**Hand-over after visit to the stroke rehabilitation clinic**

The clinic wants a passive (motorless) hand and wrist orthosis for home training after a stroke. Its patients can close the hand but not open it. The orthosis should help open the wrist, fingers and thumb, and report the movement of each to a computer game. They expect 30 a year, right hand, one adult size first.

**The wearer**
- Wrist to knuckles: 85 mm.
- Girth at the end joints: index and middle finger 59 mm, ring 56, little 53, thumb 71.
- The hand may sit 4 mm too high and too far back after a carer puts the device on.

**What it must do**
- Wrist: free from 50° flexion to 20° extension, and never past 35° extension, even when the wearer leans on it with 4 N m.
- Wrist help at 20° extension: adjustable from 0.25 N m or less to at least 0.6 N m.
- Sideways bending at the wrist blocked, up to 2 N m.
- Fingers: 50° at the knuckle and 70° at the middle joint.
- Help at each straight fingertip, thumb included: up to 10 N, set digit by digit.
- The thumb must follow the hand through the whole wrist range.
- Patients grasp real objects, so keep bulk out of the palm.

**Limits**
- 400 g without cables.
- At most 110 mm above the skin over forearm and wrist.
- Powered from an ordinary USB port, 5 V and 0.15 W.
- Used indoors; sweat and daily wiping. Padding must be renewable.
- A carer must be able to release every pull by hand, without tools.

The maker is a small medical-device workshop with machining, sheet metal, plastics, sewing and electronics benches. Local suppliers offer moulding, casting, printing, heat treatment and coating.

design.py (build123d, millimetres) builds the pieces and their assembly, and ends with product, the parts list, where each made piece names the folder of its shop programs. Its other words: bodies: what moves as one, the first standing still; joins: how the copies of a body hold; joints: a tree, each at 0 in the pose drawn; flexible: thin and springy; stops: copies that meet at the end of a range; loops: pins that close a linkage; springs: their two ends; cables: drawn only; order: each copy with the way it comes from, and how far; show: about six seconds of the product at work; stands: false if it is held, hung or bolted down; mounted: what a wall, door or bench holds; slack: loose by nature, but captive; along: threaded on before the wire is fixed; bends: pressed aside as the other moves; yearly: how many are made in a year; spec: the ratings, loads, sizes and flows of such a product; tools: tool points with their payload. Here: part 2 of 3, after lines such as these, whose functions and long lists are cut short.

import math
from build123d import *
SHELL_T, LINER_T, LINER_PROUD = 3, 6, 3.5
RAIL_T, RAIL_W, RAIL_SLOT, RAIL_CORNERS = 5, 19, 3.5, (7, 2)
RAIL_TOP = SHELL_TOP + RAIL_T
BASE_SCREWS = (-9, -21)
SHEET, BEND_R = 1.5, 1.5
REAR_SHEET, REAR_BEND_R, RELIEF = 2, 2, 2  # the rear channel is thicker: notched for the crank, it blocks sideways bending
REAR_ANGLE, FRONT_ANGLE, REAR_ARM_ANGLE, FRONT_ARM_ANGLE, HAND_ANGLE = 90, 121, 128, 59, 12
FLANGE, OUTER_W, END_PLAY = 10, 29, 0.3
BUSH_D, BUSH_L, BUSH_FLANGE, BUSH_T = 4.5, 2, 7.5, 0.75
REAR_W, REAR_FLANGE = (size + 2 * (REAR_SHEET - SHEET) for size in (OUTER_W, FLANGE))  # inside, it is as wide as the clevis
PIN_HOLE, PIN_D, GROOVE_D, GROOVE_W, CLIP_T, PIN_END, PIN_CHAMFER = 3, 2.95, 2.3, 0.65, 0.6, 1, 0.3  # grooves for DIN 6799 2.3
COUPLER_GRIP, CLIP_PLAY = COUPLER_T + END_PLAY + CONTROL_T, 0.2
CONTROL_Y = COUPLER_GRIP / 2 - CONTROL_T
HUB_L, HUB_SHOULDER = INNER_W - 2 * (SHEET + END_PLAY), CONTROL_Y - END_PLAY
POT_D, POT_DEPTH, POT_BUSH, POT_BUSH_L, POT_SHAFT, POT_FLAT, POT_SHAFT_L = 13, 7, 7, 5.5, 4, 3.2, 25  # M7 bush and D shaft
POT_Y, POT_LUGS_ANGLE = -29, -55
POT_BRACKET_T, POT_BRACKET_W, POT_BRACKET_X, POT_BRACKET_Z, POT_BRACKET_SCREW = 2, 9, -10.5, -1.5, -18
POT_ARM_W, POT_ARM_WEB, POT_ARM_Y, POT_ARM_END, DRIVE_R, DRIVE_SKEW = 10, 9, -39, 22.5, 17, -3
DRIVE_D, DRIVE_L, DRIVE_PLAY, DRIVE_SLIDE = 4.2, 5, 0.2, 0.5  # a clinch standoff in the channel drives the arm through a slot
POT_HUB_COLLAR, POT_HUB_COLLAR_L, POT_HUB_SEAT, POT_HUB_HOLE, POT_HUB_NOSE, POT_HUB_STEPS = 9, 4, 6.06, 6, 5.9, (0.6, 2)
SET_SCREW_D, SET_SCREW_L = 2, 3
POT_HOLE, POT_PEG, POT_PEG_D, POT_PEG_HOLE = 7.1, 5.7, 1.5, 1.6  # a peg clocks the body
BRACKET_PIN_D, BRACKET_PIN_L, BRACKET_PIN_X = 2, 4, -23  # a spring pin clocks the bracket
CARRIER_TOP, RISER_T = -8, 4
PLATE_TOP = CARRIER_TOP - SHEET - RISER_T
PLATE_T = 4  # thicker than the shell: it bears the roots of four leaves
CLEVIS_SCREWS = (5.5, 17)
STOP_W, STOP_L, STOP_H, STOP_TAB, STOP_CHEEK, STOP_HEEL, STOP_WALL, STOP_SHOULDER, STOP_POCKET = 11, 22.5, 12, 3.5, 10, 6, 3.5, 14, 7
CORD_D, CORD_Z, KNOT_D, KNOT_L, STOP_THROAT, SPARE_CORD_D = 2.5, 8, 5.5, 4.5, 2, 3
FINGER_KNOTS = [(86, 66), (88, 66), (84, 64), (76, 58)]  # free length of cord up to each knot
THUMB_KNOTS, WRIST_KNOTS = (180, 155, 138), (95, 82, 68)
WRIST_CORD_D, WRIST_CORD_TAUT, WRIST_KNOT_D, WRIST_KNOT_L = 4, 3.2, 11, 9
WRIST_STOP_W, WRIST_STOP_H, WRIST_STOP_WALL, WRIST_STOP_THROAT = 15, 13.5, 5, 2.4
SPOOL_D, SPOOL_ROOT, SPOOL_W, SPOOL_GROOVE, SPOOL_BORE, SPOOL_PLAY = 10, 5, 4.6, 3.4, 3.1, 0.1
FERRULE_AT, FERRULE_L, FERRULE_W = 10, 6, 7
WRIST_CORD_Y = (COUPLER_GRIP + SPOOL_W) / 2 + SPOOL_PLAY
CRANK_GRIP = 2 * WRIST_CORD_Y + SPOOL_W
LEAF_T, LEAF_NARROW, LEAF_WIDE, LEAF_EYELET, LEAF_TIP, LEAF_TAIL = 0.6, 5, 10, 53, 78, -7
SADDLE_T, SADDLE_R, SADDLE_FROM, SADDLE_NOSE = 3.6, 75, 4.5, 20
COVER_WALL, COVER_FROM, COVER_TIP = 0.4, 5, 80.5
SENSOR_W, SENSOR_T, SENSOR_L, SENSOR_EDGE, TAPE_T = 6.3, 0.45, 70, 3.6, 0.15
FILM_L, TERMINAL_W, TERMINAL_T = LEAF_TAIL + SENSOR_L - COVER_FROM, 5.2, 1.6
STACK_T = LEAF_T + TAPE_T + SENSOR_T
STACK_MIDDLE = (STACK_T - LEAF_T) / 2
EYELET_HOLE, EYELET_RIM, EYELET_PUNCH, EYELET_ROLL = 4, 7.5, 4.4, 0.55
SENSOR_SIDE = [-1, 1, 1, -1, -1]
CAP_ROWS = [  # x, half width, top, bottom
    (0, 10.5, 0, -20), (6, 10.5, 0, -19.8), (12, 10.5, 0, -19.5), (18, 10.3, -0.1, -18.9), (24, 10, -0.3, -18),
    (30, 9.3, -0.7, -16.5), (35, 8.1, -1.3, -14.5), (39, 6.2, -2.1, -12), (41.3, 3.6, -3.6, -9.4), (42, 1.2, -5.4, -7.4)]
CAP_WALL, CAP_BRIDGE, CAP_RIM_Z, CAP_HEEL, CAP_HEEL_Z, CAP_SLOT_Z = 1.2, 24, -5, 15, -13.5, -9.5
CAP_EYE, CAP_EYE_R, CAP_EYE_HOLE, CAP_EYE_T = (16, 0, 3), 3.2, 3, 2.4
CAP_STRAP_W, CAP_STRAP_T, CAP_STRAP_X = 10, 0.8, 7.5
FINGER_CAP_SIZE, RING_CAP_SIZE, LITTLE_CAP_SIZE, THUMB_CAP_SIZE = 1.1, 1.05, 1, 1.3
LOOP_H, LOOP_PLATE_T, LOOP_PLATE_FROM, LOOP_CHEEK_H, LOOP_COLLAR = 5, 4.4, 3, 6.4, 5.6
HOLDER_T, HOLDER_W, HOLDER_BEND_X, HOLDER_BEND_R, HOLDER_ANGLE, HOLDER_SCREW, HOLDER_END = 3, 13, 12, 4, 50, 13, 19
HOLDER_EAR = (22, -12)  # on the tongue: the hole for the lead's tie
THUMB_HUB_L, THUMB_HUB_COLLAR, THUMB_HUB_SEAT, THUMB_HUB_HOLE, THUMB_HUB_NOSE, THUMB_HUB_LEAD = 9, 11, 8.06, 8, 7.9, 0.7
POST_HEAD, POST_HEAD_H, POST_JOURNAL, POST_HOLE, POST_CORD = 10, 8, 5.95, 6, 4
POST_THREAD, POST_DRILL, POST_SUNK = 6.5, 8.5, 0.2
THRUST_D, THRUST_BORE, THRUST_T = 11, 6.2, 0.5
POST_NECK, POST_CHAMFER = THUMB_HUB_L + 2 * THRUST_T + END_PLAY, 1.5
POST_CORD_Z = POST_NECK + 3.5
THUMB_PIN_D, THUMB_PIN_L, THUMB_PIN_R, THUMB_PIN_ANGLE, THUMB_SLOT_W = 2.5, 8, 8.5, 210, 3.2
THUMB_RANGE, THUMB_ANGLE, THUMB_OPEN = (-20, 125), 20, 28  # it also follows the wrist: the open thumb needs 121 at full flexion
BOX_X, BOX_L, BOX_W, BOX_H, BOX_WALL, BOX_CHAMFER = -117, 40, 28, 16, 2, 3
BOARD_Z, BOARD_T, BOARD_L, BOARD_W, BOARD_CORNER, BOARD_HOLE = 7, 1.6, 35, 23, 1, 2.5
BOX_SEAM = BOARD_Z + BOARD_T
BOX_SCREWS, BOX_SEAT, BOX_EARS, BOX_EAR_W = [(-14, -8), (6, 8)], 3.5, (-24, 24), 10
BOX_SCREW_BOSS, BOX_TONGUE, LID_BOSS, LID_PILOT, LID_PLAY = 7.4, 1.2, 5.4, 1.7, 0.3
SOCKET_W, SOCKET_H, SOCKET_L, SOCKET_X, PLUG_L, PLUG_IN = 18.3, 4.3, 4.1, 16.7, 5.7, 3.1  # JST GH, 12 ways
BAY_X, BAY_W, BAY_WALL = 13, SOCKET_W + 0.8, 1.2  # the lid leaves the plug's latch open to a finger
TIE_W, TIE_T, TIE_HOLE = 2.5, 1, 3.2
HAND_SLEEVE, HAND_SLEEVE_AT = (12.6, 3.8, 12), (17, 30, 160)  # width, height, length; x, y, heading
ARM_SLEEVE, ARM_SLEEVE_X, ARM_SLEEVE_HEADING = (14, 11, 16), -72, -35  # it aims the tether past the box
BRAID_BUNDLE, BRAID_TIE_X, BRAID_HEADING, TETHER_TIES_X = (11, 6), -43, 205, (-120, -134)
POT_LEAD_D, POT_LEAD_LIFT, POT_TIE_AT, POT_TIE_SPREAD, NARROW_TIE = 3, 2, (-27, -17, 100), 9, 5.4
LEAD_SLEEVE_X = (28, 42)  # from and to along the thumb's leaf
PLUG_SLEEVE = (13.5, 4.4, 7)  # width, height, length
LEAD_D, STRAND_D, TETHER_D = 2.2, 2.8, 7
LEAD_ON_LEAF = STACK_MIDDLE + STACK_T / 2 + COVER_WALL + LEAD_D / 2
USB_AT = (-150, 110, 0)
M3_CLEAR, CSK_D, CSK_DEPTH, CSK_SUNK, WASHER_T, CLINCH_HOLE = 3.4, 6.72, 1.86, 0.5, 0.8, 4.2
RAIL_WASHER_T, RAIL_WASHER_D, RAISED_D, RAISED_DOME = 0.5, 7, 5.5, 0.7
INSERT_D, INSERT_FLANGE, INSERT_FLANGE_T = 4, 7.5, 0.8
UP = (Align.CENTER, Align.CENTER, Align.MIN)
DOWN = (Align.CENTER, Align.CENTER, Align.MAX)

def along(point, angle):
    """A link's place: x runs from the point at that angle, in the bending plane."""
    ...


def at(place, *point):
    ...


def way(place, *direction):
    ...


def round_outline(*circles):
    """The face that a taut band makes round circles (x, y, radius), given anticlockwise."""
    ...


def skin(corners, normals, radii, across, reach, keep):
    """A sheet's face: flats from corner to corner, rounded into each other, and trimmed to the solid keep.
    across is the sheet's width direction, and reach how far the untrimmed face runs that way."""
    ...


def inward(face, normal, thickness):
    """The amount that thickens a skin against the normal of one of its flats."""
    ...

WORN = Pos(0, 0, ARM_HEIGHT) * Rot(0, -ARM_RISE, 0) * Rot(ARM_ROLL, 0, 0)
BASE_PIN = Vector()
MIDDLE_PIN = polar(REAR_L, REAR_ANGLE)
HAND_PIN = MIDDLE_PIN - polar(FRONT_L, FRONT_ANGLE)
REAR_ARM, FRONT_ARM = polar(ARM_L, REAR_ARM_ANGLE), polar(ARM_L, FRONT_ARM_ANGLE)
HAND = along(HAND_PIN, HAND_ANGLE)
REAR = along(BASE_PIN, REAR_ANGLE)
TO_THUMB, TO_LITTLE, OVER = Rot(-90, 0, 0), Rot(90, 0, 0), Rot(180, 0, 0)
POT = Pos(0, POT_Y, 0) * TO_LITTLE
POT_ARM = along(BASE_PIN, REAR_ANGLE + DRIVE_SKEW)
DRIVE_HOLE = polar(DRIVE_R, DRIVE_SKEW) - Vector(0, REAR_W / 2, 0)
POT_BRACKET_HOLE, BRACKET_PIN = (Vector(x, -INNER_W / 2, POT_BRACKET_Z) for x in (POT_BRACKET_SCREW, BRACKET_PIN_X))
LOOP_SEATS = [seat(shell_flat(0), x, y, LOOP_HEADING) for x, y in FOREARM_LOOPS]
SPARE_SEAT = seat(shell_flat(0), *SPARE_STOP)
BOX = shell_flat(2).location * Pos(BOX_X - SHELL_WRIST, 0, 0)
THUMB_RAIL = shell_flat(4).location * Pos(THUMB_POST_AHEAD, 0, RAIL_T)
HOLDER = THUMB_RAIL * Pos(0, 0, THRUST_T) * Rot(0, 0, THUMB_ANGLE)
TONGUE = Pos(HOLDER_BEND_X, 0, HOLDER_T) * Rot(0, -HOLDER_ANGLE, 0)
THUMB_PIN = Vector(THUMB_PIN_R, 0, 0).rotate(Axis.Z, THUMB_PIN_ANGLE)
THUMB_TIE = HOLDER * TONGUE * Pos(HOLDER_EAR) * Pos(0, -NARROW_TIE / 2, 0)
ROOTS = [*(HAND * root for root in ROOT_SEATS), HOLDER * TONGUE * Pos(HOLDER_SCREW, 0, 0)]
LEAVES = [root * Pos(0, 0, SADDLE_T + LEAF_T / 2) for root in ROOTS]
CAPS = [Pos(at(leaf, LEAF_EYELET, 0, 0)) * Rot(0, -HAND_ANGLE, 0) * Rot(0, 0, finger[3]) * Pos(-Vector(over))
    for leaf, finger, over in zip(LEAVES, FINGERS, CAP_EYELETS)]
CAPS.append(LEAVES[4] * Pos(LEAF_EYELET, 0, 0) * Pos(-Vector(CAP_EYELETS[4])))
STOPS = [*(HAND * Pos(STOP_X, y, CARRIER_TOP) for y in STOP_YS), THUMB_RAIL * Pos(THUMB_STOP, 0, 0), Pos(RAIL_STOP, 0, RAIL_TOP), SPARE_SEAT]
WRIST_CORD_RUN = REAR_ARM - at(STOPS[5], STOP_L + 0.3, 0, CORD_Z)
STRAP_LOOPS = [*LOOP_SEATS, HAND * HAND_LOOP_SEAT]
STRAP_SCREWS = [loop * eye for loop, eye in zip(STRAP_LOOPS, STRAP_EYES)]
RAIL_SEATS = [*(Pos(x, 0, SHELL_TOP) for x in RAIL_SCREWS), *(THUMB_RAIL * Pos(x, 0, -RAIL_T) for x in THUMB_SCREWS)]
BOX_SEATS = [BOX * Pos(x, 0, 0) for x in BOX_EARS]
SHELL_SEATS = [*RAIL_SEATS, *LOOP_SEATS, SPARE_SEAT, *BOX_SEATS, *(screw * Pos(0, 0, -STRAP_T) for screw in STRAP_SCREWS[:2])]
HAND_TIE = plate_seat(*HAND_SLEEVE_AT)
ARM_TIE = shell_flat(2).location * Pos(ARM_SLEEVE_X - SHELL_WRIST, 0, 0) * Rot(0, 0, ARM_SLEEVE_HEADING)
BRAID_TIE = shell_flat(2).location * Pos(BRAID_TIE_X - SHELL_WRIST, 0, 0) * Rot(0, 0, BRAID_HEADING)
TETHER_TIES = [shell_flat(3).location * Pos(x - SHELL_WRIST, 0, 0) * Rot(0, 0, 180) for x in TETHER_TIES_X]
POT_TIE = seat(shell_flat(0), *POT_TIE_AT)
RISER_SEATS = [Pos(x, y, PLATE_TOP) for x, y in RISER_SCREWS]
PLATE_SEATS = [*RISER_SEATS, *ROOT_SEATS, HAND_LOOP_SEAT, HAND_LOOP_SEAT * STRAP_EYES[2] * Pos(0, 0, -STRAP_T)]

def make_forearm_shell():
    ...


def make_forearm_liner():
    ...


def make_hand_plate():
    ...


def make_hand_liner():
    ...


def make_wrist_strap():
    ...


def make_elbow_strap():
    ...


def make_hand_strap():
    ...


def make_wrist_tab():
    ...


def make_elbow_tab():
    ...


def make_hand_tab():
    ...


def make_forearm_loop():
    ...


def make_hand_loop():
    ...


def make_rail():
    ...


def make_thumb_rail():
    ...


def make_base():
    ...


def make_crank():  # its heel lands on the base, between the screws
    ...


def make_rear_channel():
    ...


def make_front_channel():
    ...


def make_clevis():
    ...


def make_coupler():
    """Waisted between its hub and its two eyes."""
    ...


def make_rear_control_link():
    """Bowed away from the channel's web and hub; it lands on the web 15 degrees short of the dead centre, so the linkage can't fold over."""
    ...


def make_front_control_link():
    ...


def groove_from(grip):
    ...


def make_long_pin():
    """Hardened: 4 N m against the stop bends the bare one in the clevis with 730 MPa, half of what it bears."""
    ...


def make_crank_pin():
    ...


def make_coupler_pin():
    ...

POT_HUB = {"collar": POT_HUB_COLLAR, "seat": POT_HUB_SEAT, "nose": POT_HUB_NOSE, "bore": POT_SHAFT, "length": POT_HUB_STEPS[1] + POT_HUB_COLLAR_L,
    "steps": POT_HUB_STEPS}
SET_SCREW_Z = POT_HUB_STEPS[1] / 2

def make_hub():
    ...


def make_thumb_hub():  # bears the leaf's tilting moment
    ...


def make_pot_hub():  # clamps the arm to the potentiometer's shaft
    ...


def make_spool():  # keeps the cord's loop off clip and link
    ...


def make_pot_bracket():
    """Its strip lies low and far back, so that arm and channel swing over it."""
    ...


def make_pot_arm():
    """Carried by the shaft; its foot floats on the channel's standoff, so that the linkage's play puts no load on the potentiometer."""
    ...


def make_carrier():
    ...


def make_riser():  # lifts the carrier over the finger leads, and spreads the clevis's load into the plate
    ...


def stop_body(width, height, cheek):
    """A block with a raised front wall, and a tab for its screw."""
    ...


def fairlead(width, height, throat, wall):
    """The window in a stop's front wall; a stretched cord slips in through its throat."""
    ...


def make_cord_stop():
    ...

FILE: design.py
def make_wrist_stop():
    """The knot in the doubled cord bears on the front wall, whose window holds both strands down."""
    with BuildPart() as stop:
        add(stop_body(WRIST_STOP_W, WRIST_STOP_H, STOP_CHEEK + 1))
        with Locations((STOP_L - WRIST_STOP_WALL, 0, CORD_Z)):  # the knot's pocket
            Cylinder(WRIST_KNOT_D / 2 + 0.2, WRIST_KNOT_L + 2, rotation=(0, -90, 0), align=UP, mode=Mode.SUBTRACT)
        with Locations((0, 0, CORD_Z)):
            Box(STOP_L - WRIST_STOP_WALL, WRIST_KNOT_D + 0.4, STOP_H, align=(Align.MIN, Align.CENTER, Align.MIN), mode=Mode.SUBTRACT)
        with Locations((0, 0, STOP_TAB)):
            Box(STOP_HEEL + 1, WRIST_KNOT_D + 0.4, STOP_H, align=(Align.MIN, Align.CENTER, Align.MIN), mode=Mode.SUBTRACT)
        fairlead(2 * WRIST_CORD_TAUT + 0.8, WRIST_CORD_TAUT + 0.5, WRIST_STOP_THROAT, WRIST_STOP_WALL)
    return stop.part


def leaf_outline():
    return round_outline((0, 0, LEAF_NARROW), (LEAF_TIP - 5, 5 - LEAF_NARROW, 5), (LEAF_TIP - 5, LEAF_WIDE - 5, 5), (LEAF_TAIL + 3, LEAF_WIDE - 3, 3))


def make_leaf():
    with BuildPart() as leaf:
        with BuildSketch():
            add(leaf_outline())
            Circle(M3_CLEAR / 2, mode=Mode.SUBTRACT)
            with Locations((LEAF_EYELET, 0)):
                Circle(EYELET_PUNCH / 2, mode=Mode.SUBTRACT)
        extrude(amount=LEAF_T / 2, both=True)
    return leaf.part


def make_leaf_saddle():  # bears the leaf's whole width; two holes, as the wide side lies left or right
    width, crest = LEAF_NARROW + LEAF_WIDE, SADDLE_T - COVER_WALL
    with BuildPart() as saddle:
        with BuildSketch() as plan:
            with Locations((-LEAF_NARROW, 0)):
                Rectangle(LEAF_NARROW + SADDLE_NOSE, width, align=(Align.MIN, Align.CENTER))
            fillet(plan.vertices().group_by(Axis.X)[0], LEAF_NARROW)
            fillet(plan.vertices().group_by(Axis.X)[-1], 1.5)
        extrude(amount=SADDLE_T)
        with BuildSketch(Plane.XZ):
            with Locations((SADDLE_FROM, 0)):
                Rectangle(SADDLE_NOSE, 2 * SADDLE_T, align=(Align.MIN, Align.MIN))
            with Locations((SADDLE_FROM, crest - SADDLE_R)):
                Circle(SADDLE_R, mode=Mode.SUBTRACT)
        extrude(amount=width, both=True, mode=Mode.SUBTRACT)
        with GridLocations(0, LEAF_WIDE - LEAF_NARROW, 1, 2):
            Hole(M3_CLEAR / 2)
    return saddle.part


def make_leaf_cover():
    """Shrink tube over leaf and sensor, pinched shut beyond the tip."""
    with BuildSketch(Plane.YZ.offset(COVER_FROM)) as stack:
        with Locations((-LEAF_NARROW, 0)):
            Rectangle(LEAF_NARROW + LEAF_WIDE, STACK_T, align=(Align.MIN, Align.CENTER))
    with BuildPart() as cover:
        extrude(offset(stack.sketch, COVER_WALL, mode=Mode.PRIVATE), COVER_TIP - COVER_FROM)
        with BuildSketch():
            for y, side in ((-LEAF_NARROW - COVER_WALL, 1), (LEAF_WIDE + COVER_WALL, -1)):
                Polygon((COVER_TIP - 6.5, y - side), (COVER_TIP + 1, y + side * 4), (COVER_TIP + 1, y - side), align=None)
        extrude(amount=3, both=True, mode=Mode.SUBTRACT)
        extrude(stack.sketch, FILM_L, mode=Mode.SUBTRACT)
        extrude(leaf_outline(), STACK_T / 2, both=True, mode=Mode.SUBTRACT)
        with Locations((LEAF_EYELET, 0)):
            Cylinder(EYELET_PUNCH / 2, 6, mode=Mode.SUBTRACT)
    return cover.part


def make_lead_sleeve():
    """Shrink tube that holds the thumb's lead along its leaf."""
    with BuildPart() as tube:
        with BuildSketch(Plane.YZ.offset(LEAD_SLEEVE_X[0])):
            for grow, mode in ((COVER_WALL, Mode.ADD), (0, Mode.SUBTRACT)):
                skirt = COVER_WALL + grow
                with Locations(((LEAF_NARROW - LEAF_WIDE) / 2, STACK_MIDDLE)):
                    RectangleRounded(LEAF_NARROW + LEAF_WIDE + 2 * skirt, STACK_T + 2 * skirt, skirt, mode=mode)
                with Locations((-SENSOR_EDGE - SENSOR_W / 2, LEAD_ON_LEAF)):
                    Circle(LEAD_D / 2 + grow, mode=mode)
                    Rectangle(LEAD_D + 2 * grow, LEAD_ON_LEAF, align=(Align.CENTER, Align.MAX), mode=mode)
        extrude(amount=LEAD_SLEEVE_X[1] - LEAD_SLEEVE_X[0])
    return tube.part


def film(thickness):
    with BuildPart() as strip:
        Box(FILM_L, SENSOR_W, thickness, align=(Align.MIN, Align.CENTER, Align.MIN))
    return strip.part


def make_sensor_tape():
    return film(TAPE_T)


def make_bend_sensor():
    return film(SENSOR_T)


def make_sensor_terminal():
    """The sensor's end with its sleeved solder tabs: it lies beside the screw, where the leaf doesn't bend."""
    with BuildPart() as terminal:
        with BuildSketch():
            RectangleRounded(COVER_FROM - LEAF_TAIL - 0.1, TERMINAL_W, 1.5, align=(Align.MIN, Align.CENTER))
        extrude(amount=TERMINAL_T)
        fillet(terminal.edges().group_by(Axis.Z)[-1], 0.7)
    return terminal.part


def set_eyelet(outside, bore, rim, grip):
    """A brass tube, rolled over on each side of what it grips."""
    with BuildPart() as eyelet:
        with BuildSketch(Plane.XZ):
            with BuildLine():
                Polyline((rim / 2, grip / 2), (outside / 2, grip / 2), (outside / 2, 0), (bore / 2, 0), (bore / 2, grip / 2))
                SagittaArc((bore / 2, grip / 2), (rim / 2, grip / 2), EYELET_ROLL)
            make_face()
            mirror(about=Plane.XZ)
        revolve(axis=Axis.Z)
    return eyelet.part


def make_eyelet():
    return set_eyelet(EYELET_PUNCH, EYELET_HOLE, EYELET_RIM, STACK_T + 2 * COVER_WALL)


def make_post_eyelet():
    return set_eyelet(POST_CORD, POST_CORD - 0.8, POST_CORD + 1.6, POST_HEAD)


def cap_body(size, wall):
    rows = [(x, half * size - wall, top * size - wall, bottom * size + wall) for x, half, top, bottom in CAP_ROWS]
    if wall:  # the room is open at the rear, and ends a wall short of the tip
        rows = [(-1, *rows[0][1:]), *rows[1:7], (rows[7][0] - 0.7, *rows[7][1:]), (CAP_ROWS[-1][0] - wall - 0.2, 1.6, -5.3 * size, -7.9 * size)]
    with BuildPart(mode=Mode.PRIVATE) as body:
        for x, half, top, bottom in rows:
            with BuildSketch(Plane.YZ.offset(x)):
                with Locations((0, (top + bottom) / 2)):
                    Ellipse(half, (top - bottom) / 2)
        loft()
    return body.part


def digit_cap(size):
    with BuildPart() as cap:
        add(cap_body(size, 0))
        with BuildSketch(Plane.XZ):  # the cord's eye
            with Locations((CAP_EYE[0], CAP_EYE[2])):
                Circle(CAP_EYE_R)
                Rectangle(2 * CAP_EYE_R, CAP_EYE[2] + 1, align=(Align.CENTER, Align.MAX))
                Circle(CAP_EYE_HOLE / 2, mode=Mode.SUBTRACT)
        extrude(amount=CAP_EYE_T / 2, both=True)
        add(cap_body(size, CAP_WALL), mode=Mode.SUBTRACT)
        with BuildSketch(Plane.XZ):
            with Locations((CAP_BRIDGE, CAP_RIM_Z)):  # open over the nail
                RectangleRounded(30, 20, 2.5, align=(Align.MIN, Align.MIN))
            with Locations((CAP_HEEL, CAP_HEEL_Z * size)):  # open under the middle phalanx
                RectangleRounded(30, 20, 2.5, align=(Align.MAX, Align.MAX))
            with Locations((CAP_STRAP_X, CAP_SLOT_Z * size)):
                RectangleRounded(CAP_STRAP_W + 1.4, 2, 0.6)
        extrude(amount=20, both=True, mode=Mode.SUBTRACT)
    return cap.part


def make_finger_cap():
    return digit_cap(FINGER_CAP_SIZE)


def make_ring_cap():
    return digit_cap(RING_CAP_SIZE)


def make_little_cap():
    return digit_cap(LITTLE_CAP_SIZE)


def make_thumb_cap():
    return digit_cap(THUMB_CAP_SIZE)


def cap_strap(size):
    side, slot, low = CAP_ROWS[0][1] * size + 0.2, CAP_SLOT_Z * size - 0.6, CAP_ROWS[0][3] * size - 1
    inner, over = side - 3.3, slot + CAP_STRAP_T
    run = [(-inner - CAP_STRAP_T, slot - 4), (-inner - CAP_STRAP_T, slot), (-side, slot), (-side, low + 4), (4.5 - side, low), (inner - 4, low),
        (inner, low + 4), (inner, over), (side + 1.8, over), (side + 13, slot + 14)]
    corners, across = [Vector(0, y, z) for y, z in run], Vector(1, 0, 0)
    normals = [across.cross(b - a).normalized() for a, b in zip(corners, corners[1:])]
    radii = [r * CAP_STRAP_T for r in (1, 1, 5, 5, 5, 5, 2, 1)]
    face = skin(corners, normals, radii, across, (-CAP_STRAP_W / 2, CAP_STRAP_W / 2), None)
    with BuildPart() as tape:
        thicken(face, inward(face, normals[-1], CAP_STRAP_T))
    return tape.part


def make_finger_strap():
    return cap_strap(FINGER_CAP_SIZE)


def make_ring_strap():
    return cap_strap(RING_CAP_SIZE)


def make_little_strap():
    return cap_strap(LITTLE_CAP_SIZE)


def make_thumb_strap():
    return cap_strap(THUMB_CAP_SIZE)


def make_thumb_holder():
    slack = math.degrees((THUMB_SLOT_W - THUMB_PIN_D) / 2 / THUMB_PIN_R)
    with BuildPart() as holder:
        with BuildSketch(Plane.XZ) as section:
            top = [(0, HOLDER_T), (HOLDER_BEND_X, HOLDER_T), tuple(at(TONGUE, HOLDER_END, 0, 0))[::2]]
            under = [tuple(at(TONGUE, HOLDER_END, 0, -HOLDER_T))[::2],
                (HOLDER_BEND_X + HOLDER_T * math.tan(math.radians(HOLDER_ANGLE / 2)), 0), (0, 0)]
            Polygon(*under[::-1], *top[::-1], align=None)
            fillet(section.vertices().sort_by_distance(top[1])[0], HOLDER_BEND_R)
            fillet(section.vertices().sort_by_distance(under[1])[0], HOLDER_BEND_R + HOLDER_T)
        extrude(amount=HOLDER_W / 2, both=True)
        fillet([e for e in holder.edges() if abs(e.length - HOLDER_T) < 1e-3 and e.center().X > HOLDER_BEND_X + 5], 4)
        with BuildSketch(Plane(TONGUE)):  # an ear beside the leaf: the lead's tie goes through it and round its edge
            add(round_outline((HOLDER_SCREW, 0, HOLDER_W / 2 - 1), (*HOLDER_EAR, NARROW_TIE - TIE_T / 2)))
            with Locations(HOLDER_EAR):
                Circle(TIE_HOLE / 2, mode=Mode.SUBTRACT)
        extrude(amount=-HOLDER_T)
        sweep_from, sweep = THUMB_PIN_ANGLE - THUMB_RANGE[1] + slack, THUMB_RANGE[1] - THUMB_RANGE[0] - 2 * slack
        with BuildLine(mode=Mode.PRIVATE) as track:
            CenterArc((0, 0), THUMB_PIN_R, sweep_from, sweep)
        with BuildSketch():
            Circle(HOLDER_W / 2)
            SlotArc(track.edge(), THUMB_SLOT_W + 2 * HOLDER_T)
        extrude(amount=HOLDER_T)
        fillet([holder.edges().filter_by(Axis.Z).sort_by_distance((x, side * HOLDER_W / 2, 1))[0] for x, side in ((5, 1), (-1, -1))], HOLDER_T / 2)
        with BuildSketch():  # the stop pin's track
            SlotArc(track.edge(), THUMB_SLOT_W)
            Circle(THUMB_HUB_HOLE / 2)
        extrude(amount=HOLDER_T, mode=Mode.SUBTRACT)
        with Locations(TONGUE * Pos(HOLDER_SCREW, 0, 0)):
            Cylinder(CLINCH_HOLE / 2, 3 * HOLDER_T, mode=Mode.SUBTRACT)
    return holder.part


def make_thumb_post():
    with BuildPart() as post:
        with Locations((0, 0, POST_NECK)):
            Cylinder(POST_HEAD / 2, POST_HEAD_H, align=UP)
        chamfer(post.edges().sort_by(Axis.Z)[-1], POST_CHAMFER)
        Cylinder(POST_JOURNAL / 2, POST_NECK, align=UP)
        chamfer(post.edges().sort_by(Axis.Z)[0], PIN_CHAMFER)
        Cylinder(1.5, POST_THREAD, align=UP, mode=Mode.SUBTRACT)  # M3
        Cylinder(1.25, POST_DRILL, align=UP, mode=Mode.SUBTRACT)
        with Locations(Pos(0, 0, POST_CORD_Z) * Rot(0, 90, 0)):
            Cylinder(POST_CORD / 2, 2 * POST_HEAD, mode=Mode.SUBTRACT)
    return post.part


def box_body(low, high):
    with BuildPart(mode=Mode.PRIVATE) as body:
        Box(BOX_L, BOX_W, BOX_H, align=UP)
        chamfer(body.edges().filter_by(Axis.X).group_by(Axis.Z)[-1], BOX_CHAMFER)
        chamfer(body.edges().filter_by(Axis.X).group_by(Axis.Z)[0], BOX_CHAMFER / 2)
        fillet(body.edges(), 0.8)
        with Locations((0, 0, low)):
            Box(2 * BOX_L, 2 * BOX_W, high - low, align=UP, mode=Mode.INTERSECT)
    return body.part


def socket_window():
    with Locations((BOX_L / 2, 0, BOX_SEAM)):
        Box(BOX_L - 2 * (BAY_X - BAY_WALL), BAY_W, SOCKET_H + 0.4, align=UP, mode=Mode.SUBTRACT)


def make_box_base():
    with BuildPart() as base:
        add(box_body(0, BOX_SEAM))
        with BuildSketch():  # an ear at each end
            SlotCenterToCenter(BOX_EARS[1] - BOX_EARS[0], BOX_EAR_W)
        extrude(amount=STOP_TAB)
        with Locations(*[(x, 0, STOP_TAB) for x in BOX_EARS]):
            CounterSinkHole(M3_CLEAR / 2, CSK_D / 2 + CSK_SUNK, counter_sink_angle=90)
        with Locations((0, 0, BOX_SEAM)):  # tongue that locates the lid
            Box(BOX_L - BOX_WALL - LID_PLAY, BOX_W - BOX_WALL - LID_PLAY, BOX_TONGUE, align=UP)
        with Locations((0, 0, BOX_WALL)):
            Box(BOX_L - 2 * BOX_WALL, BOX_W - 2 * BOX_WALL, BOX_H, align=UP, mode=Mode.SUBTRACT)
        socket_window()
        with Locations(*BOX_SCREWS):
            Cylinder(BOX_SCREW_BOSS / 2, BOARD_Z, align=UP)
            Cylinder(2.4, BOX_SEAT, align=UP, mode=Mode.SUBTRACT)
            Hole(1.3)
        with Locations(*[(sx * (BOX_L / 2 - BOX_WALL - 1), sy * (BOX_W / 2 - BOX_WALL - 1), 1) for sx, sy in ((1, 1), (1, -1), (-1, 1))]):
            Box(3, 3, BOARD_Z - 1, align=UP)  # the board's corners rest here
    return base.part


def make_box_lid():
    with BuildPart() as lid:
        add(box_body(BOX_SEAM, BOX_H))
        with BuildPart(mode=Mode.SUBTRACT) as room:
            Box(BOX_L - 2 * BOX_WALL, BOX_W - 2 * BOX_WALL, BOX_H - BOX_WALL, align=UP)
            chamfer(room.edges().filter_by(Axis.X).group_by(Axis.Z)[-1], BOX_CHAMFER - 1)
            Box(BOX_L - BOX_WALL + LID_PLAY, BOX_W - BOX_WALL + LID_PLAY, BOX_SEAM + BOX_TONGUE + LID_PLAY, align=UP)
        with Locations((BAY_X - BAY_WALL, 0, BOX_SEAM + BOX_TONGUE + LID_PLAY)):
            Box(BOX_L / 2 - BAY_X, BAY_W + 2 * BAY_WALL, BOX_H - BOX_WALL - BOX_SEAM - BOX_TONGUE, align=(Align.MIN, Align.CENTER, Align.MIN))
        with Locations((BAY_X, 0, BOX_SEAM)):
            Box(BOX_L, BAY_W, BOX_H, align=(Align.MIN, Align.CENTER, Align.MIN), mode=Mode.SUBTRACT)
        socket_window()
        with Locations(*[(x, y, BOX_SEAM) for x, y in BOX_SCREWS]):
            Cylinder(LID_BOSS / 2, BOX_H - BOX_SEAM - 1, align=UP)
            Cylinder(LID_PILOT / 2, 5.5, align=UP, mode=Mode.SUBTRACT)
    return lid.part


def make_sensor_board():
    with BuildPart() as board:
        with BuildSketch():
            RectangleRounded(BOARD_L, BOARD_W, BOARD_CORNER)
            with Locations(*BOX_SCREWS):
                Circle(BOARD_HOLE / 2, mode=Mode.SUBTRACT)
        extrude(amount=BOARD_T)
    return board.part


# Bought parts


def shank(d, length):
    with BuildPart(mode=Mode.PRIVATE) as thread:
        Cylinder(d / 2, length, align=DOWN)
        chamfer(thread.edges().sort_by(Axis.Z)[0], 0.12 * d)
    return thread.part


def hex_socket(top, across, depth):
    with BuildSketch(Plane.XY.offset(top)) as key:
        RegularPolygon(across / 2, 6, major_radius=False)
    extrude(key.sketch, -depth, mode=Mode.SUBTRACT)


def domed_head(d, rim, crown, flat):
    with BuildSketch(Plane.XZ) as head:
        with BuildLine():
            Polyline((flat / 2, crown), (0, crown), (0, 0), (d / 2, 0), (d / 2, rim))
            RadiusArc((d / 2, rim), (flat / 2, crown), -0.45 * d)
        make_face()
    revolve(head.sketch, Axis.Z)


def button_screw(length):
    with BuildPart() as screw:
        domed_head(5.7, 0.25, 1.65, 2.4)
        add(shank(3, length))
        hex_socket(1.65, 2, 1.04)
    return screw.part


def pan_screw(d, length, head, height, point=0):
    with BuildPart() as screw:
        domed_head(head, 0.42 * height, height, 0.57 * head)
        add(shank(d, length - point))
        if point:
            with Locations((0, 0, -length)):
                Cone(0.2, d / 2, point + 0.12 * d, align=UP)
        with Locations(Pos(0, 0, height), Pos(0, 0, height) * Rot(0, 0, 90)):
            Box(0.52 * head, 0.12 * head, 0.55 * height, align=DOWN, mode=Mode.SUBTRACT)
    return screw.part


def countersunk_screw(length):
    with BuildPart() as screw:
        Cone(1.5, CSK_D / 2, CSK_DEPTH, align=DOWN)
        add(shank(3, length))
        hex_socket(0, 2, 1.1)
    return screw.part


def raised_screw(length):
    """Raised countersunk head, 5.5 across, with a cross recess; the origin lies on its rim."""
    with BuildPart() as screw:
        with BuildSketch(Plane.XZ):
            with BuildLine():
                Polyline((0, RAISED_DOME), (0, 1.5 - RAISED_D / 2), (1.5, 1.5 - RAISED_D / 2), (RAISED_D / 2, 0))
                TangentArc((0, RAISED_DOME), (RAISED_D / 2, 0), tangent=(1, 0))
            make_face()
        revolve(axis=Axis.Z)
        add(shank(3, length))
        with Locations(Pos(0, 0, RAISED_DOME), Pos(0, 0, RAISED_DOME) * Rot(0, 0, 90)):
            Box(3, 0.7, 1.6, align=DOWN, mode=Mode.SUBTRACT)
    return screw.part


def set_screw():
    with BuildPart() as screw:
        add(shank(SET_SCREW_D, SET_SCREW_L))
        hex_socket(0, 0.9, 1.2)
    return screw.part


def hexagon(across, bore, height):
    with BuildPart() as nut:
        with BuildSketch():
            RegularPolygon(across / 2, 6, major_radius=False)
        extrude(amount=height)
        with BuildPart(mode=Mode.INTERSECT) as blank:
            Cylinder(0.58 * across, height, align=UP)
            chamfer(blank.edges().filter_by(GeomType.CIRCLE), 0.06 * across)
        Hole(bore / 2)
    return nut.part


def make_bush():
    with BuildPart() as bush:
        Cylinder(BUSH_D / 2, BUSH_L - BUSH_T, align=DOWN)
        chamfer(bush.edges().sort_by(Axis.Z)[0], PIN_CHAMFER)
        Cylinder(BUSH_FLANGE / 2, BUSH_T, align=UP)
        Hole(PIN_HOLE / 2)
    return bush.part


def ring(outside, bore, height):
    with BuildPart() as washer:
        Cylinder(outside / 2, height, align=UP)
        Hole(bore / 2)
    return washer.part


def headed_insert(barrel):
    with BuildPart() as insert:
        Cylinder(INSERT_D / 2, barrel, align=DOWN)
        with Locations((0, 0, -barrel)):
            Cylinder(INSERT_FLANGE / 2, INSERT_FLANGE_T, align=DOWN)
        Hole(1.5)
    return insert.part


def make_clinch_nut():
    with BuildPart() as nut:
        Cylinder(3.15, 1.5, align=UP)
        Cylinder(CLINCH_HOLE / 2, 0.9, align=DOWN)
        Hole(1.5)
    return nut.part


def make_e_clip():
    with BuildPart() as clip:
        with BuildSketch():
            Circle(3)
            Circle(GROOVE_D / 2, mode=Mode.SUBTRACT)
            Polygon((0, -0.97), (0.8, -0.97), (3.2, -1.3), (3.2, 1.3), (0.8, 0.97), (0, 0.97), align=None, mode=Mode.SUBTRACT)
            with PolarLocations(1.35, 2, start_angle=125, angular_range=220):
                Circle(0.5, mode=Mode.SUBTRACT)
        extrude(amount=CLIP_T)
    return clip.part


def spring_pin(d, length):
    with BuildPart() as pin:
        Cylinder(d / 2, length, align=UP)
        chamfer(pin.edges().filter_by(GeomType.CIRCLE), 0.1 * d)
        Hole(0.3 * d)
        Box(0.3, d, length, align=(Align.CENTER, Align.MAX, Align.MIN), mode=Mode.SUBTRACT)
    return pin.part


def make_pot_body():
    with BuildPart() as body:
        Cylinder(POT_D / 2, POT_DEPTH, align=DOWN)
        fillet(body.edges().sort_by(Axis.Z)[0], 0.8)
        Cylinder(POT_BUSH / 2, POT_BUSH_L, align=UP)
        with Locations((POT_PEG, 0)):
            Cylinder(POT_PEG_D / 2, POT_BRACKET_T - 0.4, align=UP)
        with Locations(Rot(0, 0, POT_LUGS_ANGLE) * Pos(0, 0, -POT_DEPTH / 2)):  # the track's board and its three lugs
            Box(8, 9, 1.4, align=(Align.MIN, Align.CENTER, Align.CENTER))
            with Locations(*[(9, y) for y in (-3, 0, 3)]):
                Box(4, 1.5, 0.5)
        with Locations((0, 0, -1.5)):
            Cylinder(POT_SHAFT / 2 + 0.04, 2 * POT_BUSH_L, align=UP, mode=Mode.SUBTRACT)
    return body.part


def make_pot_shaft():
    with BuildPart() as shaft:
        with Locations((0, 0, -1.4)):
            Cylinder(POT_SHAFT / 2, POT_SHAFT_L + 1.4, align=UP)
        chamfer(shaft.edges().sort_by(Axis.Z)[-1], 0.4)
        with Locations((0, POT_SHAFT / 2 - POT_FLAT, POT_BUSH_L + 1)):
            Box(POT_SHAFT, POT_SHAFT, POT_SHAFT_L, align=(Align.CENTER, Align.MAX, Align.MIN), mode=Mode.SUBTRACT)
    return shaft.part


def overhand_knot(d, length):
    turn = 0.25 * d
    with BuildPart() as knot:
        with BuildSketch(Plane.XY):
            with Locations(*[(side * (length / 2 - turn), d / 2 - turn) for side in (-1, 1)]):
                Circle(turn)
            Rectangle(length, d / 2 - turn, align=(Align.CENTER, Align.MIN))
        revolve(axis=Axis.X)
    return knot.part


def make_cap_knot():
    """The cord's end: it turns into the cap's eye, and has a stopper knot beyond."""
    with BuildPart() as end:
        with BuildSketch():
            with Locations((CAP_EYE_T / 2 + 1.6, 0)):
                SlotOverall(KNOT_D, 3, rotation=90)
            with Locations((-CAP_EYE_T / 2 - 0.9, 0)):
                SlotOverall(CAP_EYE_HOLE + 0.8, 1.6, rotation=90)
            Rectangle(CAP_EYE_T + 2, CORD_D)
            split(bisect_by=Plane.XZ)
        revolve(axis=Axis.X)
    return end.part


def make_wrist_cord():
    """One strand, from the stop's fairlead to its loop round the spool; a crimped ring closes the loop."""
    run, bight = Vector(-WRIST_CORD_RUN.length, WRIST_CORD_TAUT / 2 - WRIST_CORD_Y, 0), (SPOOL_ROOT + WRIST_CORD_TAUT) / 2
    with BuildPart() as cord:
        with Locations(TO_THUMB):
            Torus(bight, WRIST_CORD_TAUT / 2)
        with BuildSketch(Plane(run.normalized() * bight, z_dir=run)):
            Circle(WRIST_CORD_TAUT / 2 - 0.05)
        extrude(amount=run.length - bight)
        with BuildSketch(Plane(run.normalized() * (FERRULE_AT - FERRULE_L / 2), (0, 0, 1), run)):
            SlotOverall(FERRULE_W, WRIST_CORD_D)
        extrude(amount=FERRULE_L)
    return cord.part


def sleeve(width, height, length):
    """Glue-lined shrink tube over the splices of the harness."""
    with BuildPart() as boot:
        with BuildSketch(Plane.YZ):
            SlotOverall(width, height)
        extrude(amount=length / 2, both=True)
        fillet([e for e in boot.edges() if abs(e.center().X) > length / 2 - 0.01], 0.3)
    return boot.part


def cable_tie(width, height, spread, lift, sheet=SHELL_T):
    """Drawn round a bundle that lies lift over the sheet, and through two holes spread apart."""
    with BuildPart() as tie:
        with BuildSketch(Plane.YZ):
            for grow, mode in ((TIE_T, Mode.ADD), (0, Mode.SUBTRACT)):
                with Locations((0, lift + height / 2)):
                    RectangleRounded(width + 2 * grow, height + 2 * grow, height / 2 + grow - 0.05, mode=mode)
                with Locations((0, -sheet - grow)):
                    Rectangle(spread - TIE_T + 2 * grow, sheet + grow + lift + height / 2, align=(Align.CENTER, Align.MIN), mode=mode)
        extrude(amount=TIE_W / 2, both=True)
        with Locations((0, -width / 2 - 0.2, lift + height / 2 + 0.4)):
            Box(4.4, 3.4, 4, align=(Align.CENTER, Align.MAX, Align.CENTER))
    return tie.part


def lead_tie(d, spread, lift=0):
    """Drawn taut over one lead, and round a web of the sheet that is wider than the lead."""
    half = (spread - TIE_T) / 2
    corners = [(-half, 0), (-half, -SHELL_T), (half, -SHELL_T), (half, 0)]
    with BuildPart() as tie:
        with BuildSketch(Plane.YZ):
            for grow, mode in ((TIE_T, Mode.ADD), (0, Mode.SUBTRACT)):
                add(round_outline((0, lift + d / 2, d / 2 + grow), *[(*corner, grow) for corner in corners]), mode=mode)
        extrude(amount=TIE_W / 2, both=True)
        with Locations((0, -d / 2 - 0.6, 0.5)):
            Box(4.4, 3.4, 4, align=(Align.CENTER, Align.MAX, Align.MIN))
    return tie.part


def make_harness_socket():
    with BuildPart() as socket:
        Box(SOCKET_L, SOCKET_W, SOCKET_H, align=(Align.MAX, Align.CENTER, Align.MIN))
        with Locations((0, 0, 0.6)):
            Box(SOCKET_L - 1, SOCKET_W - 2.8, SOCKET_H - 1.2, align=(Align.MAX, Align.CENTER, Align.MIN), mode=Mode.SUBTRACT)
        with Locations((-1.8, 0, SOCKET_H)):  # the latch's window
            Box(1.6, 4.2, 1, align=DOWN, mode=Mode.SUBTRACT)
    return socket.part


def make_harness_plug():
    with BuildPart() as plug:
        with Locations((-PLUG_IN, 0, 0.6)):
            Box(PLUG_L, SOCKET_W - 2.8, SOCKET_H - 1.2, align=(Align.MIN, Align.CENTER, Align.MIN))
        with Locations((0.2, 0, 0.2)):
            Box(PLUG_L - PLUG_IN - 0.2, SOCKET_W - 1.6, SOCKET_H - 0.2, align=(Align.MIN, Align.CENTER, Align.MIN))
        with BuildSketch(Plane.XZ.offset(-2)):  # barb
            Polygon((-2.5, SOCKET_H - 0.6), (-1.05, SOCKET_H - 0.6), (-1.05, SOCKET_H - 0.2), align=None)
        extrude(amount=4)
        with Locations((PLUG_L - PLUG_IN, 0, SOCKET_H)):  # thumb piece of the latch
            Box(2, 6, 1.2, align=(Align.MAX, Align.CENTER, Align.MIN))
    return plug.part

def make_usb_plug():
    with BuildPart() as plug:
        Box(22, 16, 8, align=(Align.MIN, Align.CENTER, Align.MIN))
        fillet(plug.edges().filter_by(Axis.X), 2)
        with Locations((22, 0, 4)):  # USB-A shell
            Box(12, 12, 4.5, align=(Align.MIN, Align.CENTER, Align.CENTER))
        with Locations((25, 0, 3)):
            Box(9, 11.4, 2, align=(Align.MIN, Align.CENTER, Align.CENTER), mode=Mode.SUBTRACT)
    return plug.part


# Places of the small parts
def flipped(k, lift=0):
    return LEAVES[k] * Pos(0, 0, lift) * (OVER if SENSOR_SIDE[k] < 0 else Pos())


def on_sensor_side(k, x, z):
    return LEAVES[k] * Pos(x, SENSOR_SIDE[k] * (SENSOR_EDGE + SENSOR_W / 2), z)


def heading(point, direction):
    return Plane(point, direction, Vector(direction).cross(Vector(0.1, 1, 0))).location


HAND_SEATS = [HAND * s for s in PLATE_SEATS]
CLEVIS_TOPS = [HAND * Pos(x, 0, CARRIER_TOP + SHEET) for x in CLEVIS_SCREWS]
POT_FOOT = Pos(POT_BRACKET_HOLE) * TO_LITTLE
DRIVE = REAR * Pos(DRIVE_HOLE) * TO_LITTLE * Pos(0, 0, -REAR_SHEET)
POT_HUB_PLACE = POT_ARM * Pos(0, POT_ARM_Y + POT_HUB_COLLAR_L - POT_HUB["length"] / 2, 0) * TO_THUMB
SET_SCREW = POT_HUB_PLACE * Pos(POT_SHAFT / 2 - POT_FLAT - SET_SCREW_L, 0, SET_SCREW_Z) * Rot(0, -90, 0)
CLINCH_NUTS = [*(place * OVER * Pos(0, 0, SHEET) for place in STOPS[:4]), ROOTS[4] * OVER * Pos(0, 0, HOLDER_T),
    POT_FOOT * OVER * Pos(0, 0, SHEET)]
SADDLES = [root * Pos(0, side * (LEAF_WIDE - LEAF_NARROW) / 2, 0) for root, side in zip(ROOTS, SENSOR_SIDE)]
TERMINALS = [leaf * Pos(LEAF_TAIL, side * (SENSOR_EDGE + SENSOR_W - TERMINAL_W / 2), LEAF_T / 2) for leaf, side in zip(LEAVES, SENSOR_SIDE)]
WASHERS = [*(leaf * Pos(0, 0, LEAF_T / 2) for leaf in LEAVES), *STRAP_SCREWS]
LEAF_TOPS = [leaf * Pos(0, 0, LEAF_T / 2 + WASHER_T) for leaf in LEAVES]
COUNTERSUNK = [*(place * Pos(0, 0, STOP_TAB - CSK_SUNK) for place in (*STOPS[:6], *BOX_SEATS)),
    *(HAND * place * Pos(0, 0, RISER_T - CSK_SUNK) for place in RISER_SEATS)]
SPARE_SCREW = SPARE_SEAT * Pos(0, 0, STOP_TAB - CSK_SUNK - (CSK_D - RAISED_D) / 2)
POST_SCREW = THUMB_RAIL * Pos(0, 0, POST_SUNK - RAIL_T) * OVER
SPOOLS = [Pos(REAR_ARM) * side * Pos(0, 0, WRIST_CORD_Y) for side in (TO_LITTLE, TO_THUMB)]
ON_HUB = TO_LITTLE * Pos(0, 0, -HUB_SHOULDER)
PINS = [(BASE_PIN, REAR_W), (MIDDLE_PIN, REAR_W), (HAND_PIN, REAR_W), (HAND_PIN + FRONT_ARM, REAR_W), (REAR_ARM, CRANK_GRIP),
    (MIDDLE_PIN + REAR_ARM, COUPLER_GRIP), (MIDDLE_PIN + FRONT_ARM, COUPLER_GRIP)]
CLIP_OPENINGS = [-90, -90, -90, -90, -60, -90, -90]
CLIPS = [along(point, opening) * side * Pos(0, 0, groove_from(grip) + (GROOVE_W - CLIP_T) / 2) for (point, grip), opening in zip(PINS, CLIP_OPENINGS)
    for side in (TO_LITTLE, TO_THUMB)]
BUSHES = [Pos(point) * side * Pos(0, 0, SHEET - OUTER_W / 2) for point, _ in PINS[:3] for side in (TO_LITTLE, TO_THUMB)]
THRUSTS = [THUMB_RAIL, HOLDER * Pos(0, 0, THUMB_HUB_L)]
SOCKET = BOX * Pos(SOCKET_X, 0, BOX_SEAM)
PLUG_BOOT = SOCKET * Pos(PLUG_L - PLUG_IN + PLUG_SLEEVE[2] / 2, 0, SOCKET_H / 2 + 0.3)
HAND_BOOT = HAND * HAND_TIE * Pos(0, 0, HAND_SLEEVE[1] / 2)
ARM_BOOT = ARM_TIE * Pos(0, 0, TIE_T + ARM_SLEEVE[1] / 2)
USB = Pos(USB_AT) * Rot(0, 0, 150)

# Cords: a knot is hooked in each stop, and another knot gives another tension.
# Finger: 4 N straight and 15 N in a fist; on the next knot 10 and 20 N, at 190% of stretch at most. Thumb: 4, 7 or 10 N straight.
# Wrist: 0.2, 0.4 or 0.75 N m at 20 degrees of extension. It is on its tightest knot, and pulls 52 to 82 N.
HOOKED = [stop * Pos(STOP_SHOULDER - KNOT_L / 2, 0, CORD_Z) for stop in STOPS]
HOOKED[5] = STOPS[5] * Pos(STOP_L - WRIST_STOP_WALL - WRIST_KNOT_L / 2, 0, CORD_Z)
FAIRLEADS = [at(stop, STOP_L, 0, CORD_Z) for stop in STOPS]
WRIST_CORDS = [Plane(REAR_ARM, WRIST_CORD_RUN, WRIST_CORD_RUN.cross(Vector(0, side, 0))).location * Pos(0, WRIST_CORD_Y, 0) for side in (1, -1)]
CAP_KNOTS = [cap * Pos(CAP_EYE) * Rot(0, 0, 90) for cap in CAPS]
OVER_EYELETS = [at(leaf, LEAF_EYELET - 4, 0, 2.8) for leaf in LEAVES]
POST_EYES = [at(THUMB_RAIL, side * POST_HEAD / 2, 0, POST_CORD_Z) for side in (-1, 1)]


def tighter_knots(k, lengths, *guides):
    """Where they lie on the stretched cord, ahead of the stop."""
    path = [HOOKED[k].position, FAIRLEADS[k], *guides, OVER_EYELETS[k], CAP_KNOTS[k].position]
    runs = [b - a for a, b in zip(path, path[1:])]
    stretch = sum(run.length for run in runs) / lengths[0]
    return [heading(FAIRLEADS[k] + runs[1].normalized() * ((lengths[0] - free) * stretch - runs[0].length), runs[1]) for free in lengths[1:]]


NEXT_KNOTS = [*(knot for k in range(4) for knot in tighter_knots(k, FINGER_KNOTS[k])), *tighter_knots(4, THUMB_KNOTS, *POST_EYES)]
TAIL_KNOTS = [
    STOPS[0] * heading((1, 3, 18), (0, 0.2, 1)),
    STOPS[1] * heading((-10, -1.5, 8), (-1, 0, 0)),
    STOPS[2] * heading((-11, 0, 6), (-1, 0, -0.1)),
    STOPS[3] * heading((-28, 5, 5), (-1, 0.2, -0.1)),
    STOPS[4] * heading((-8, 34, 10), (0, 1, 0)),
    STOPS[5] * heading((7, 10, 18), (0.25, 1, 0)),
    heading((-113, -47, -2), (-0.5, -0.85, -0.1)),
]
LOOSEST_KNOT = TAIL_KNOTS[5] * Rot(0, 6, 0) * Pos(WRIST_KNOTS[0] - WRIST_KNOTS[1], 0, 0) * Rot(0, 12, 0)

if __name__ == "__main__":
    long_pin, coupler_pin, e_clip, hub, bush, spool = make_long_pin(), make_coupler_pin(), make_e_clip(), make_hub(), make_bush(), make_spool()
    forearm_loop, cord_stop, leaf, saddle, eyelet = make_forearm_loop(), make_cord_stop(), make_leaf(), make_leaf_saddle(), make_eyelet()
    cover, tape, sensor, terminal = make_leaf_cover(), make_sensor_tape(), make_bend_sensor(), make_sensor_terminal()
    finger_cap, finger_strap, clinch_nut = make_finger_cap(), make_finger_strap(), make_clinch_nut()
    insert, plate_insert = headed_insert(SHELL_T), headed_insert(PLATE_T)
    button = {length: button_screw(length) for length in (5, 6, 8)}
    pan = {length: pan_screw(3, length, 5.6, 2.4) for length in (8, 10)}
    countersunk = {length: countersunk_screw(length) for length in (6, 8, 10)}
    box_screw, tether_tie = pan_screw(2.2, 9.5, 4.2, 1.83, 1.5), cable_tie(TETHER_D, TETHER_D, NARROW_TIE, TIE_T)
    wrist_cord, cap_knot = make_wrist_cord(), make_cap_knot()
    knot, wrist_knot = overhand_knot(KNOT_D, KNOT_L), overhand_knot(WRIST_KNOT_D, WRIST_KNOT_L)
    washer, rail_washer, thrust_washer = ring(9, 3.2, WASHER_T), ring(RAIL_WASHER_D, 3.2, RAIL_WASHER_T), ring(THRUST_D, THRUST_BORE, THRUST_T)
    assembly = Compound(children=[
        WORN * make_forearm_shell(),  # Forearm shell-1
        WORN * make_forearm_liner(),  # Forearm liner-1
        *[WORN * place * forearm_loop for place in LOOP_SEATS],  # Forearm loop
        WORN * LOOP_SEATS[0] * make_wrist_strap(),  # Wrist strap-1
        WORN * LOOP_SEATS[1] * make_elbow_strap(),  # Elbow strap-1
        WORN * LOOP_SEATS[0] * make_wrist_tab(),  # Wrist tab-1
        WORN * LOOP_SEATS[1] * make_elbow_tab(),  # Elbow tab-1
        WORN * Pos(0, 0, RAIL_TOP) * make_rail(),  # Rail-1
        WORN * make_base(),  # Base-1
        WORN * along(BASE_PIN, REAR_ARM_ANGLE) * ON_HUB * make_crank(),  # Crank-1
        WORN * REAR * make_rear_channel(),  # Rear channel-1
        WORN * along(HAND_PIN, FRONT_ANGLE) * make_front_channel(),  # Front channel-1
        WORN * Pos(MIDDLE_PIN) * ON_HUB * make_coupler(),  # Coupler-1
        WORN * along(REAR_ARM, REAR_ANGLE) * TO_THUMB * Pos(0, 0, CONTROL_Y) * make_rear_control_link(),  # Rear control link-1
        WORN * along(HAND_PIN + FRONT_ARM, FRONT_ANGLE) * TO_THUMB * Pos(0, 0, CONTROL_Y) * make_front_control_link(),  # Front control link-1
        *[WORN * Pos(point) * TO_THUMB * long_pin for point, _ in PINS[:4]],  # Long pin
        WORN * Pos(REAR_ARM) * TO_THUMB * make_crank_pin(),  # Crank pin-1
        *[WORN * Pos(point) * TO_THUMB * coupler_pin for point, _ in PINS[5:]],  # Coupler pin
        *[WORN * place * e_clip for place in CLIPS],  # E-clip
        *[WORN * place * bush for place in BUSHES],  # Bush
        *[WORN * Pos(point) * TO_THUMB * hub for point, _ in PINS[:2]],  # Hub
        *[WORN * place * spool for place in SPOOLS],  # Spool
        WORN * make_pot_bracket(),  # Pot bracket-1
        WORN * Pos(BRACKET_PIN) * TO_THUMB * Pos(0, 0, -POT_BRACKET_T) * spring_pin(BRACKET_PIN_D, BRACKET_PIN_L),  # Bracket pin-1
        WORN * POT_ARM * make_pot_arm(),  # Pot arm-1
        WORN * POT_HUB_PLACE * make_pot_hub(),  # Pot hub-1
        WORN * SET_SCREW * set_screw(),  # Set screw-1
        WORN * DRIVE * ring(DRIVE_D, 3, DRIVE_L),  # Drive standoff-1
        WORN * POT * make_pot_body(),  # Potentiometer-1
        WORN * Rot(0, -DRIVE_SKEW, 0) * POT * make_pot_shaft(),  # Potentiometer shaft-1
        WORN * POT * Pos(0, 0, POT_BRACKET_T) * hexagon(9, POT_BUSH, 2),  # Potentiometer nut-1
        WORN * HAND * make_hand_plate(),  # Hand plate-1
        WORN * HAND * make_hand_liner(),  # Hand liner-1
        WORN * STRAP_LOOPS[2] * make_hand_loop(),  # Hand loop-1
        WORN * STRAP_LOOPS[2] * make_hand_strap(),  # Hand strap-1
        WORN * STRAP_LOOPS[2] * make_hand_tab(),  # Hand tab-1
        WORN * HAND * Pos(0, 0, PLATE_TOP) * make_riser(),  # Riser-1
        WORN * HAND * Pos(0, 0, CARRIER_TOP) * make_carrier(),  # Carrier-1
        WORN * HAND * make_clevis(),  # Clevis-1
        *[WORN * place * cord_stop for place in (*STOPS[:5], STOPS[6])],  # Cord stop
        WORN * STOPS[5] * make_wrist_stop(),  # Wrist stop-1
        *[WORN * place * saddle for place in SADDLES],  # Leaf saddle
        *[WORN * flipped(k) * leaf for k in range(5)],  # Leaf
        *[WORN * on_sensor_side(k, COVER_FROM, LEAF_T / 2) * tape for k in range(5)],  # Sensor tape
        *[WORN * on_sensor_side(k, COVER_FROM, LEAF_T / 2 + TAPE_T) * sensor for k in range(5)],  # Bend sensor
        *[WORN * place * terminal for place in TERMINALS],  # Sensor terminal
        *[WORN * flipped(k, STACK_MIDDLE) * cover for k in range(5)],  # Leaf cover
        *[WORN * place * Pos(LEAF_EYELET, 0, STACK_MIDDLE) * eyelet for place in LEAVES],  # Eyelet
        *[WORN * place * cap_knot for place in CAP_KNOTS],  # Cap knot
        *[WORN * place * wrist_cord for place in WRIST_CORDS],  # Wrist cord
        *[WORN * place * finger_cap for place in CAPS[:2]],  # Finger cap
        *[WORN * place * Pos(CAP_STRAP_X, 0, 0) * finger_strap for place in CAPS[:2]],  # Finger strap
        WORN * CAPS[2] * make_ring_cap(),  # Ring cap-1
        WORN * CAPS[2] * Pos(CAP_STRAP_X, 0, 0) * make_ring_strap(),  # Ring strap-1
        WORN * CAPS[3] * make_little_cap(),  # Little cap-1
        WORN * CAPS[3] * Pos(CAP_STRAP_X, 0, 0) * make_little_strap(),  # Little strap-1
        WORN * CAPS[4] * make_thumb_cap(),  # Thumb cap-1
        WORN * CAPS[4] * Pos(CAP_STRAP_X, 0, 0) * make_thumb_strap(),  # Thumb strap-1
        WORN * THUMB_RAIL * make_thumb_rail(),  # Thumb rail-1
        WORN * HOLDER * make_thumb_holder(),  # Thumb holder-1
        WORN * HOLDER * Pos(0, 0, THUMB_HUB_L / 2) * make_thumb_hub(),  # Thumb hub-1
        WORN * THUMB_RAIL * make_thumb_post(),  # Thumb post-1
        WORN * THUMB_RAIL * Pos(0, 0, POST_CORD_Z) * Rot(0, 90, 0) * make_post_eyelet(),  # Post eyelet-1
        WORN * THUMB_RAIL * Pos(THUMB_PIN.X, THUMB_PIN.Y, -RAIL_T) * spring_pin(THUMB_PIN_D, THUMB_PIN_L),  # Stop pin-1
        *[WORN * place * thrust_washer for place in THRUSTS],  # Thrust washer
        WORN * BOX * make_box_base(),  # Box base-1
        WORN * BOX * make_box_lid(),  # Box lid-1
        WORN * BOX * Pos(0, 0, BOARD_Z) * make_sensor_board(),  # Sensor board-1
        WORN * SOCKET * make_harness_socket(),  # Harness socket-1
        WORN * SOCKET * make_harness_plug(),  # Harness plug-1
        *[WORN * BOX * Pos(x, y, BOX_SEAT) * OVER * box_screw for x, y in BOX_SCREWS],  # Box screw
        WORN * HAND_BOOT * sleeve(*HAND_SLEEVE),  # Hand sleeve-1
        WORN * ARM_BOOT * sleeve(*ARM_SLEEVE),  # Forearm sleeve-1
        WORN * HAND * HAND_TIE * cable_tie(*HAND_SLEEVE[:2], HAND_SLEEVE[0] + TIE_T, 0, PLATE_T),  # Hand tie-1
        WORN * ARM_TIE * cable_tie(*ARM_SLEEVE[:2], NARROW_TIE, TIE_T),  # Forearm tie-1
        WORN * PLUG_BOOT * sleeve(*PLUG_SLEEVE),  # Plug sleeve-1
        WORN * LEAVES[4] * make_lead_sleeve(),  # Lead sleeve-1
        WORN * POT_TIE * lead_tie(POT_LEAD_D, POT_TIE_SPREAD, POT_LEAD_LIFT),  # Lead tie-1
        WORN * THUMB_TIE * lead_tie(LEAD_D, NARROW_TIE),  # Thumb tie-1
        WORN * BRAID_TIE * cable_tie(*BRAID_BUNDLE, NARROW_TIE, TIE_T),  # Braid tie-1
        *[WORN * place * tether_tie for place in TETHER_TIES],  # Tether tie
        USB * make_usb_plug(),  # USB plug-1
        *[WORN * place * knot for place in (*HOOKED[:5], *NEXT_KNOTS, *TAIL_KNOTS[:5])],  # Knot
        *[WORN * place * wrist_knot for place in (HOOKED[5], TAIL_KNOTS[5], LOOSEST_KNOT)],  # Wrist knot
        *[WORN * place * knot for place in (HOOKED[6], TAIL_KNOTS[6], TAIL_KNOTS[6] * Pos(9, 0, 0))],  # White knot
        *[WORN * place * Pos(0, 0, RAIL_T) * rail_washer for place in RAIL_SEATS],  # Rail washer
        *[WORN * place * Pos(0, 0, RAIL_T + RAIL_WASHER_T) * button[8] for place in RAIL_SEATS],  # Rail screw
        *[WORN * place * button[8] for place in CLEVIS_TOPS],  # Clevis screw
        *[WORN * place * Pos(0, 0, WASHER_T) * button[5] for place in STRAP_SCREWS],  # Strap screw
        *[WORN * Pos(x, 0, RAIL_TOP + SHEET) * button[6] for x in BASE_SCREWS],  # Base screw
        WORN * POT_FOOT * Pos(0, 0, POT_BRACKET_T) * button[5],  # Pot screw-1
        WORN * DRIVE * Pos(0, 0, DRIVE_L) * button[5],  # Drive screw-1
        *[WORN * place * pan[8] for place in LEAF_TOPS[:4]],  # Leaf screw
        WORN * LEAF_TOPS[4] * pan[10],  # Thumb leaf screw-1
        *[WORN * place * countersunk[6] for place in COUNTERSUNK],  # Countersunk screw
        *[WORN * place * Pos(0, 0, LOOP_H - CSK_SUNK) * countersunk[8] for place in STRAP_LOOPS],  # Loop screw
        WORN * SPARE_SCREW * raised_screw(6),  # Spare stop screw-1
        WORN * POST_SCREW * countersunk[10],  # Post screw-1
        *[WORN * place * washer for place in WASHERS],  # Washer
        *[WORN * place * insert for place in SHELL_SEATS],  # Insert
        *[WORN * place * plate_insert for place in HAND_SEATS],  # Plate insert
        *[WORN * place * clinch_nut for place in CLINCH_NUTS],  # Clinch nut
    ])


def world(point):
    return list(at(WORN, *point))


def toward(place, *direction):
    return list(way(WORN * place, *direction))


def copies(name, *numbers):
    return [f"{name}-{n}" for n in numbers]


def pivot(name, on, moves, point, **more):
    return {"name": name, "type": "hinge", "on": on, "moves": moves, "at": world(point), "axis": toward(Pos(), 0, 1, 0), **more}


def put(names, place=Pos(), direction=(0, 0, 1), travel=25):
    return {"put": [names] if isinstance(names, str) else names, "from": toward(place, *direction), "travel": travel}


def laid(names, how):
    return {"put": [names] if isinstance(names, str) else names, "in_place": how}


def bolted(screw, place, washer=None):
    return [put(name, place, travel=15) for name in (washer, screw) if name]


def pressed(name, places, numbers, direction=(0, 0, 1)):
    return [put(f"{name}-{n}", places[n - 1], direction, 4) for n in numbers]


def clipped(k):
    return [put(f"E-clip-{n + 1}", CLIPS[n], (-1, 0, 0), 8) for n in (2 * k, 2 * k + 1)]


def pinned(k, pin):
    return [put(pin, direction=(0, 1, 0), travel=36), *clipped(k)]


def tabbed(name):
    """A strap with its hook tab sewn on, threaded through its loop."""
    return [laid(f"{name} strap-1", "threaded"), laid(f"{name} tab-1", "threaded")]


def cable(d, finish, *through):
    return {"d": d, "finish": finish, "through": [[body, world(point), toward(Pos(), *direction)] for body, point, direction in through]}


def via(body, place, point=(0, 0, 0), direction=(1, 0, 0)):
    return body, at(place, *point), way(place, *direction)
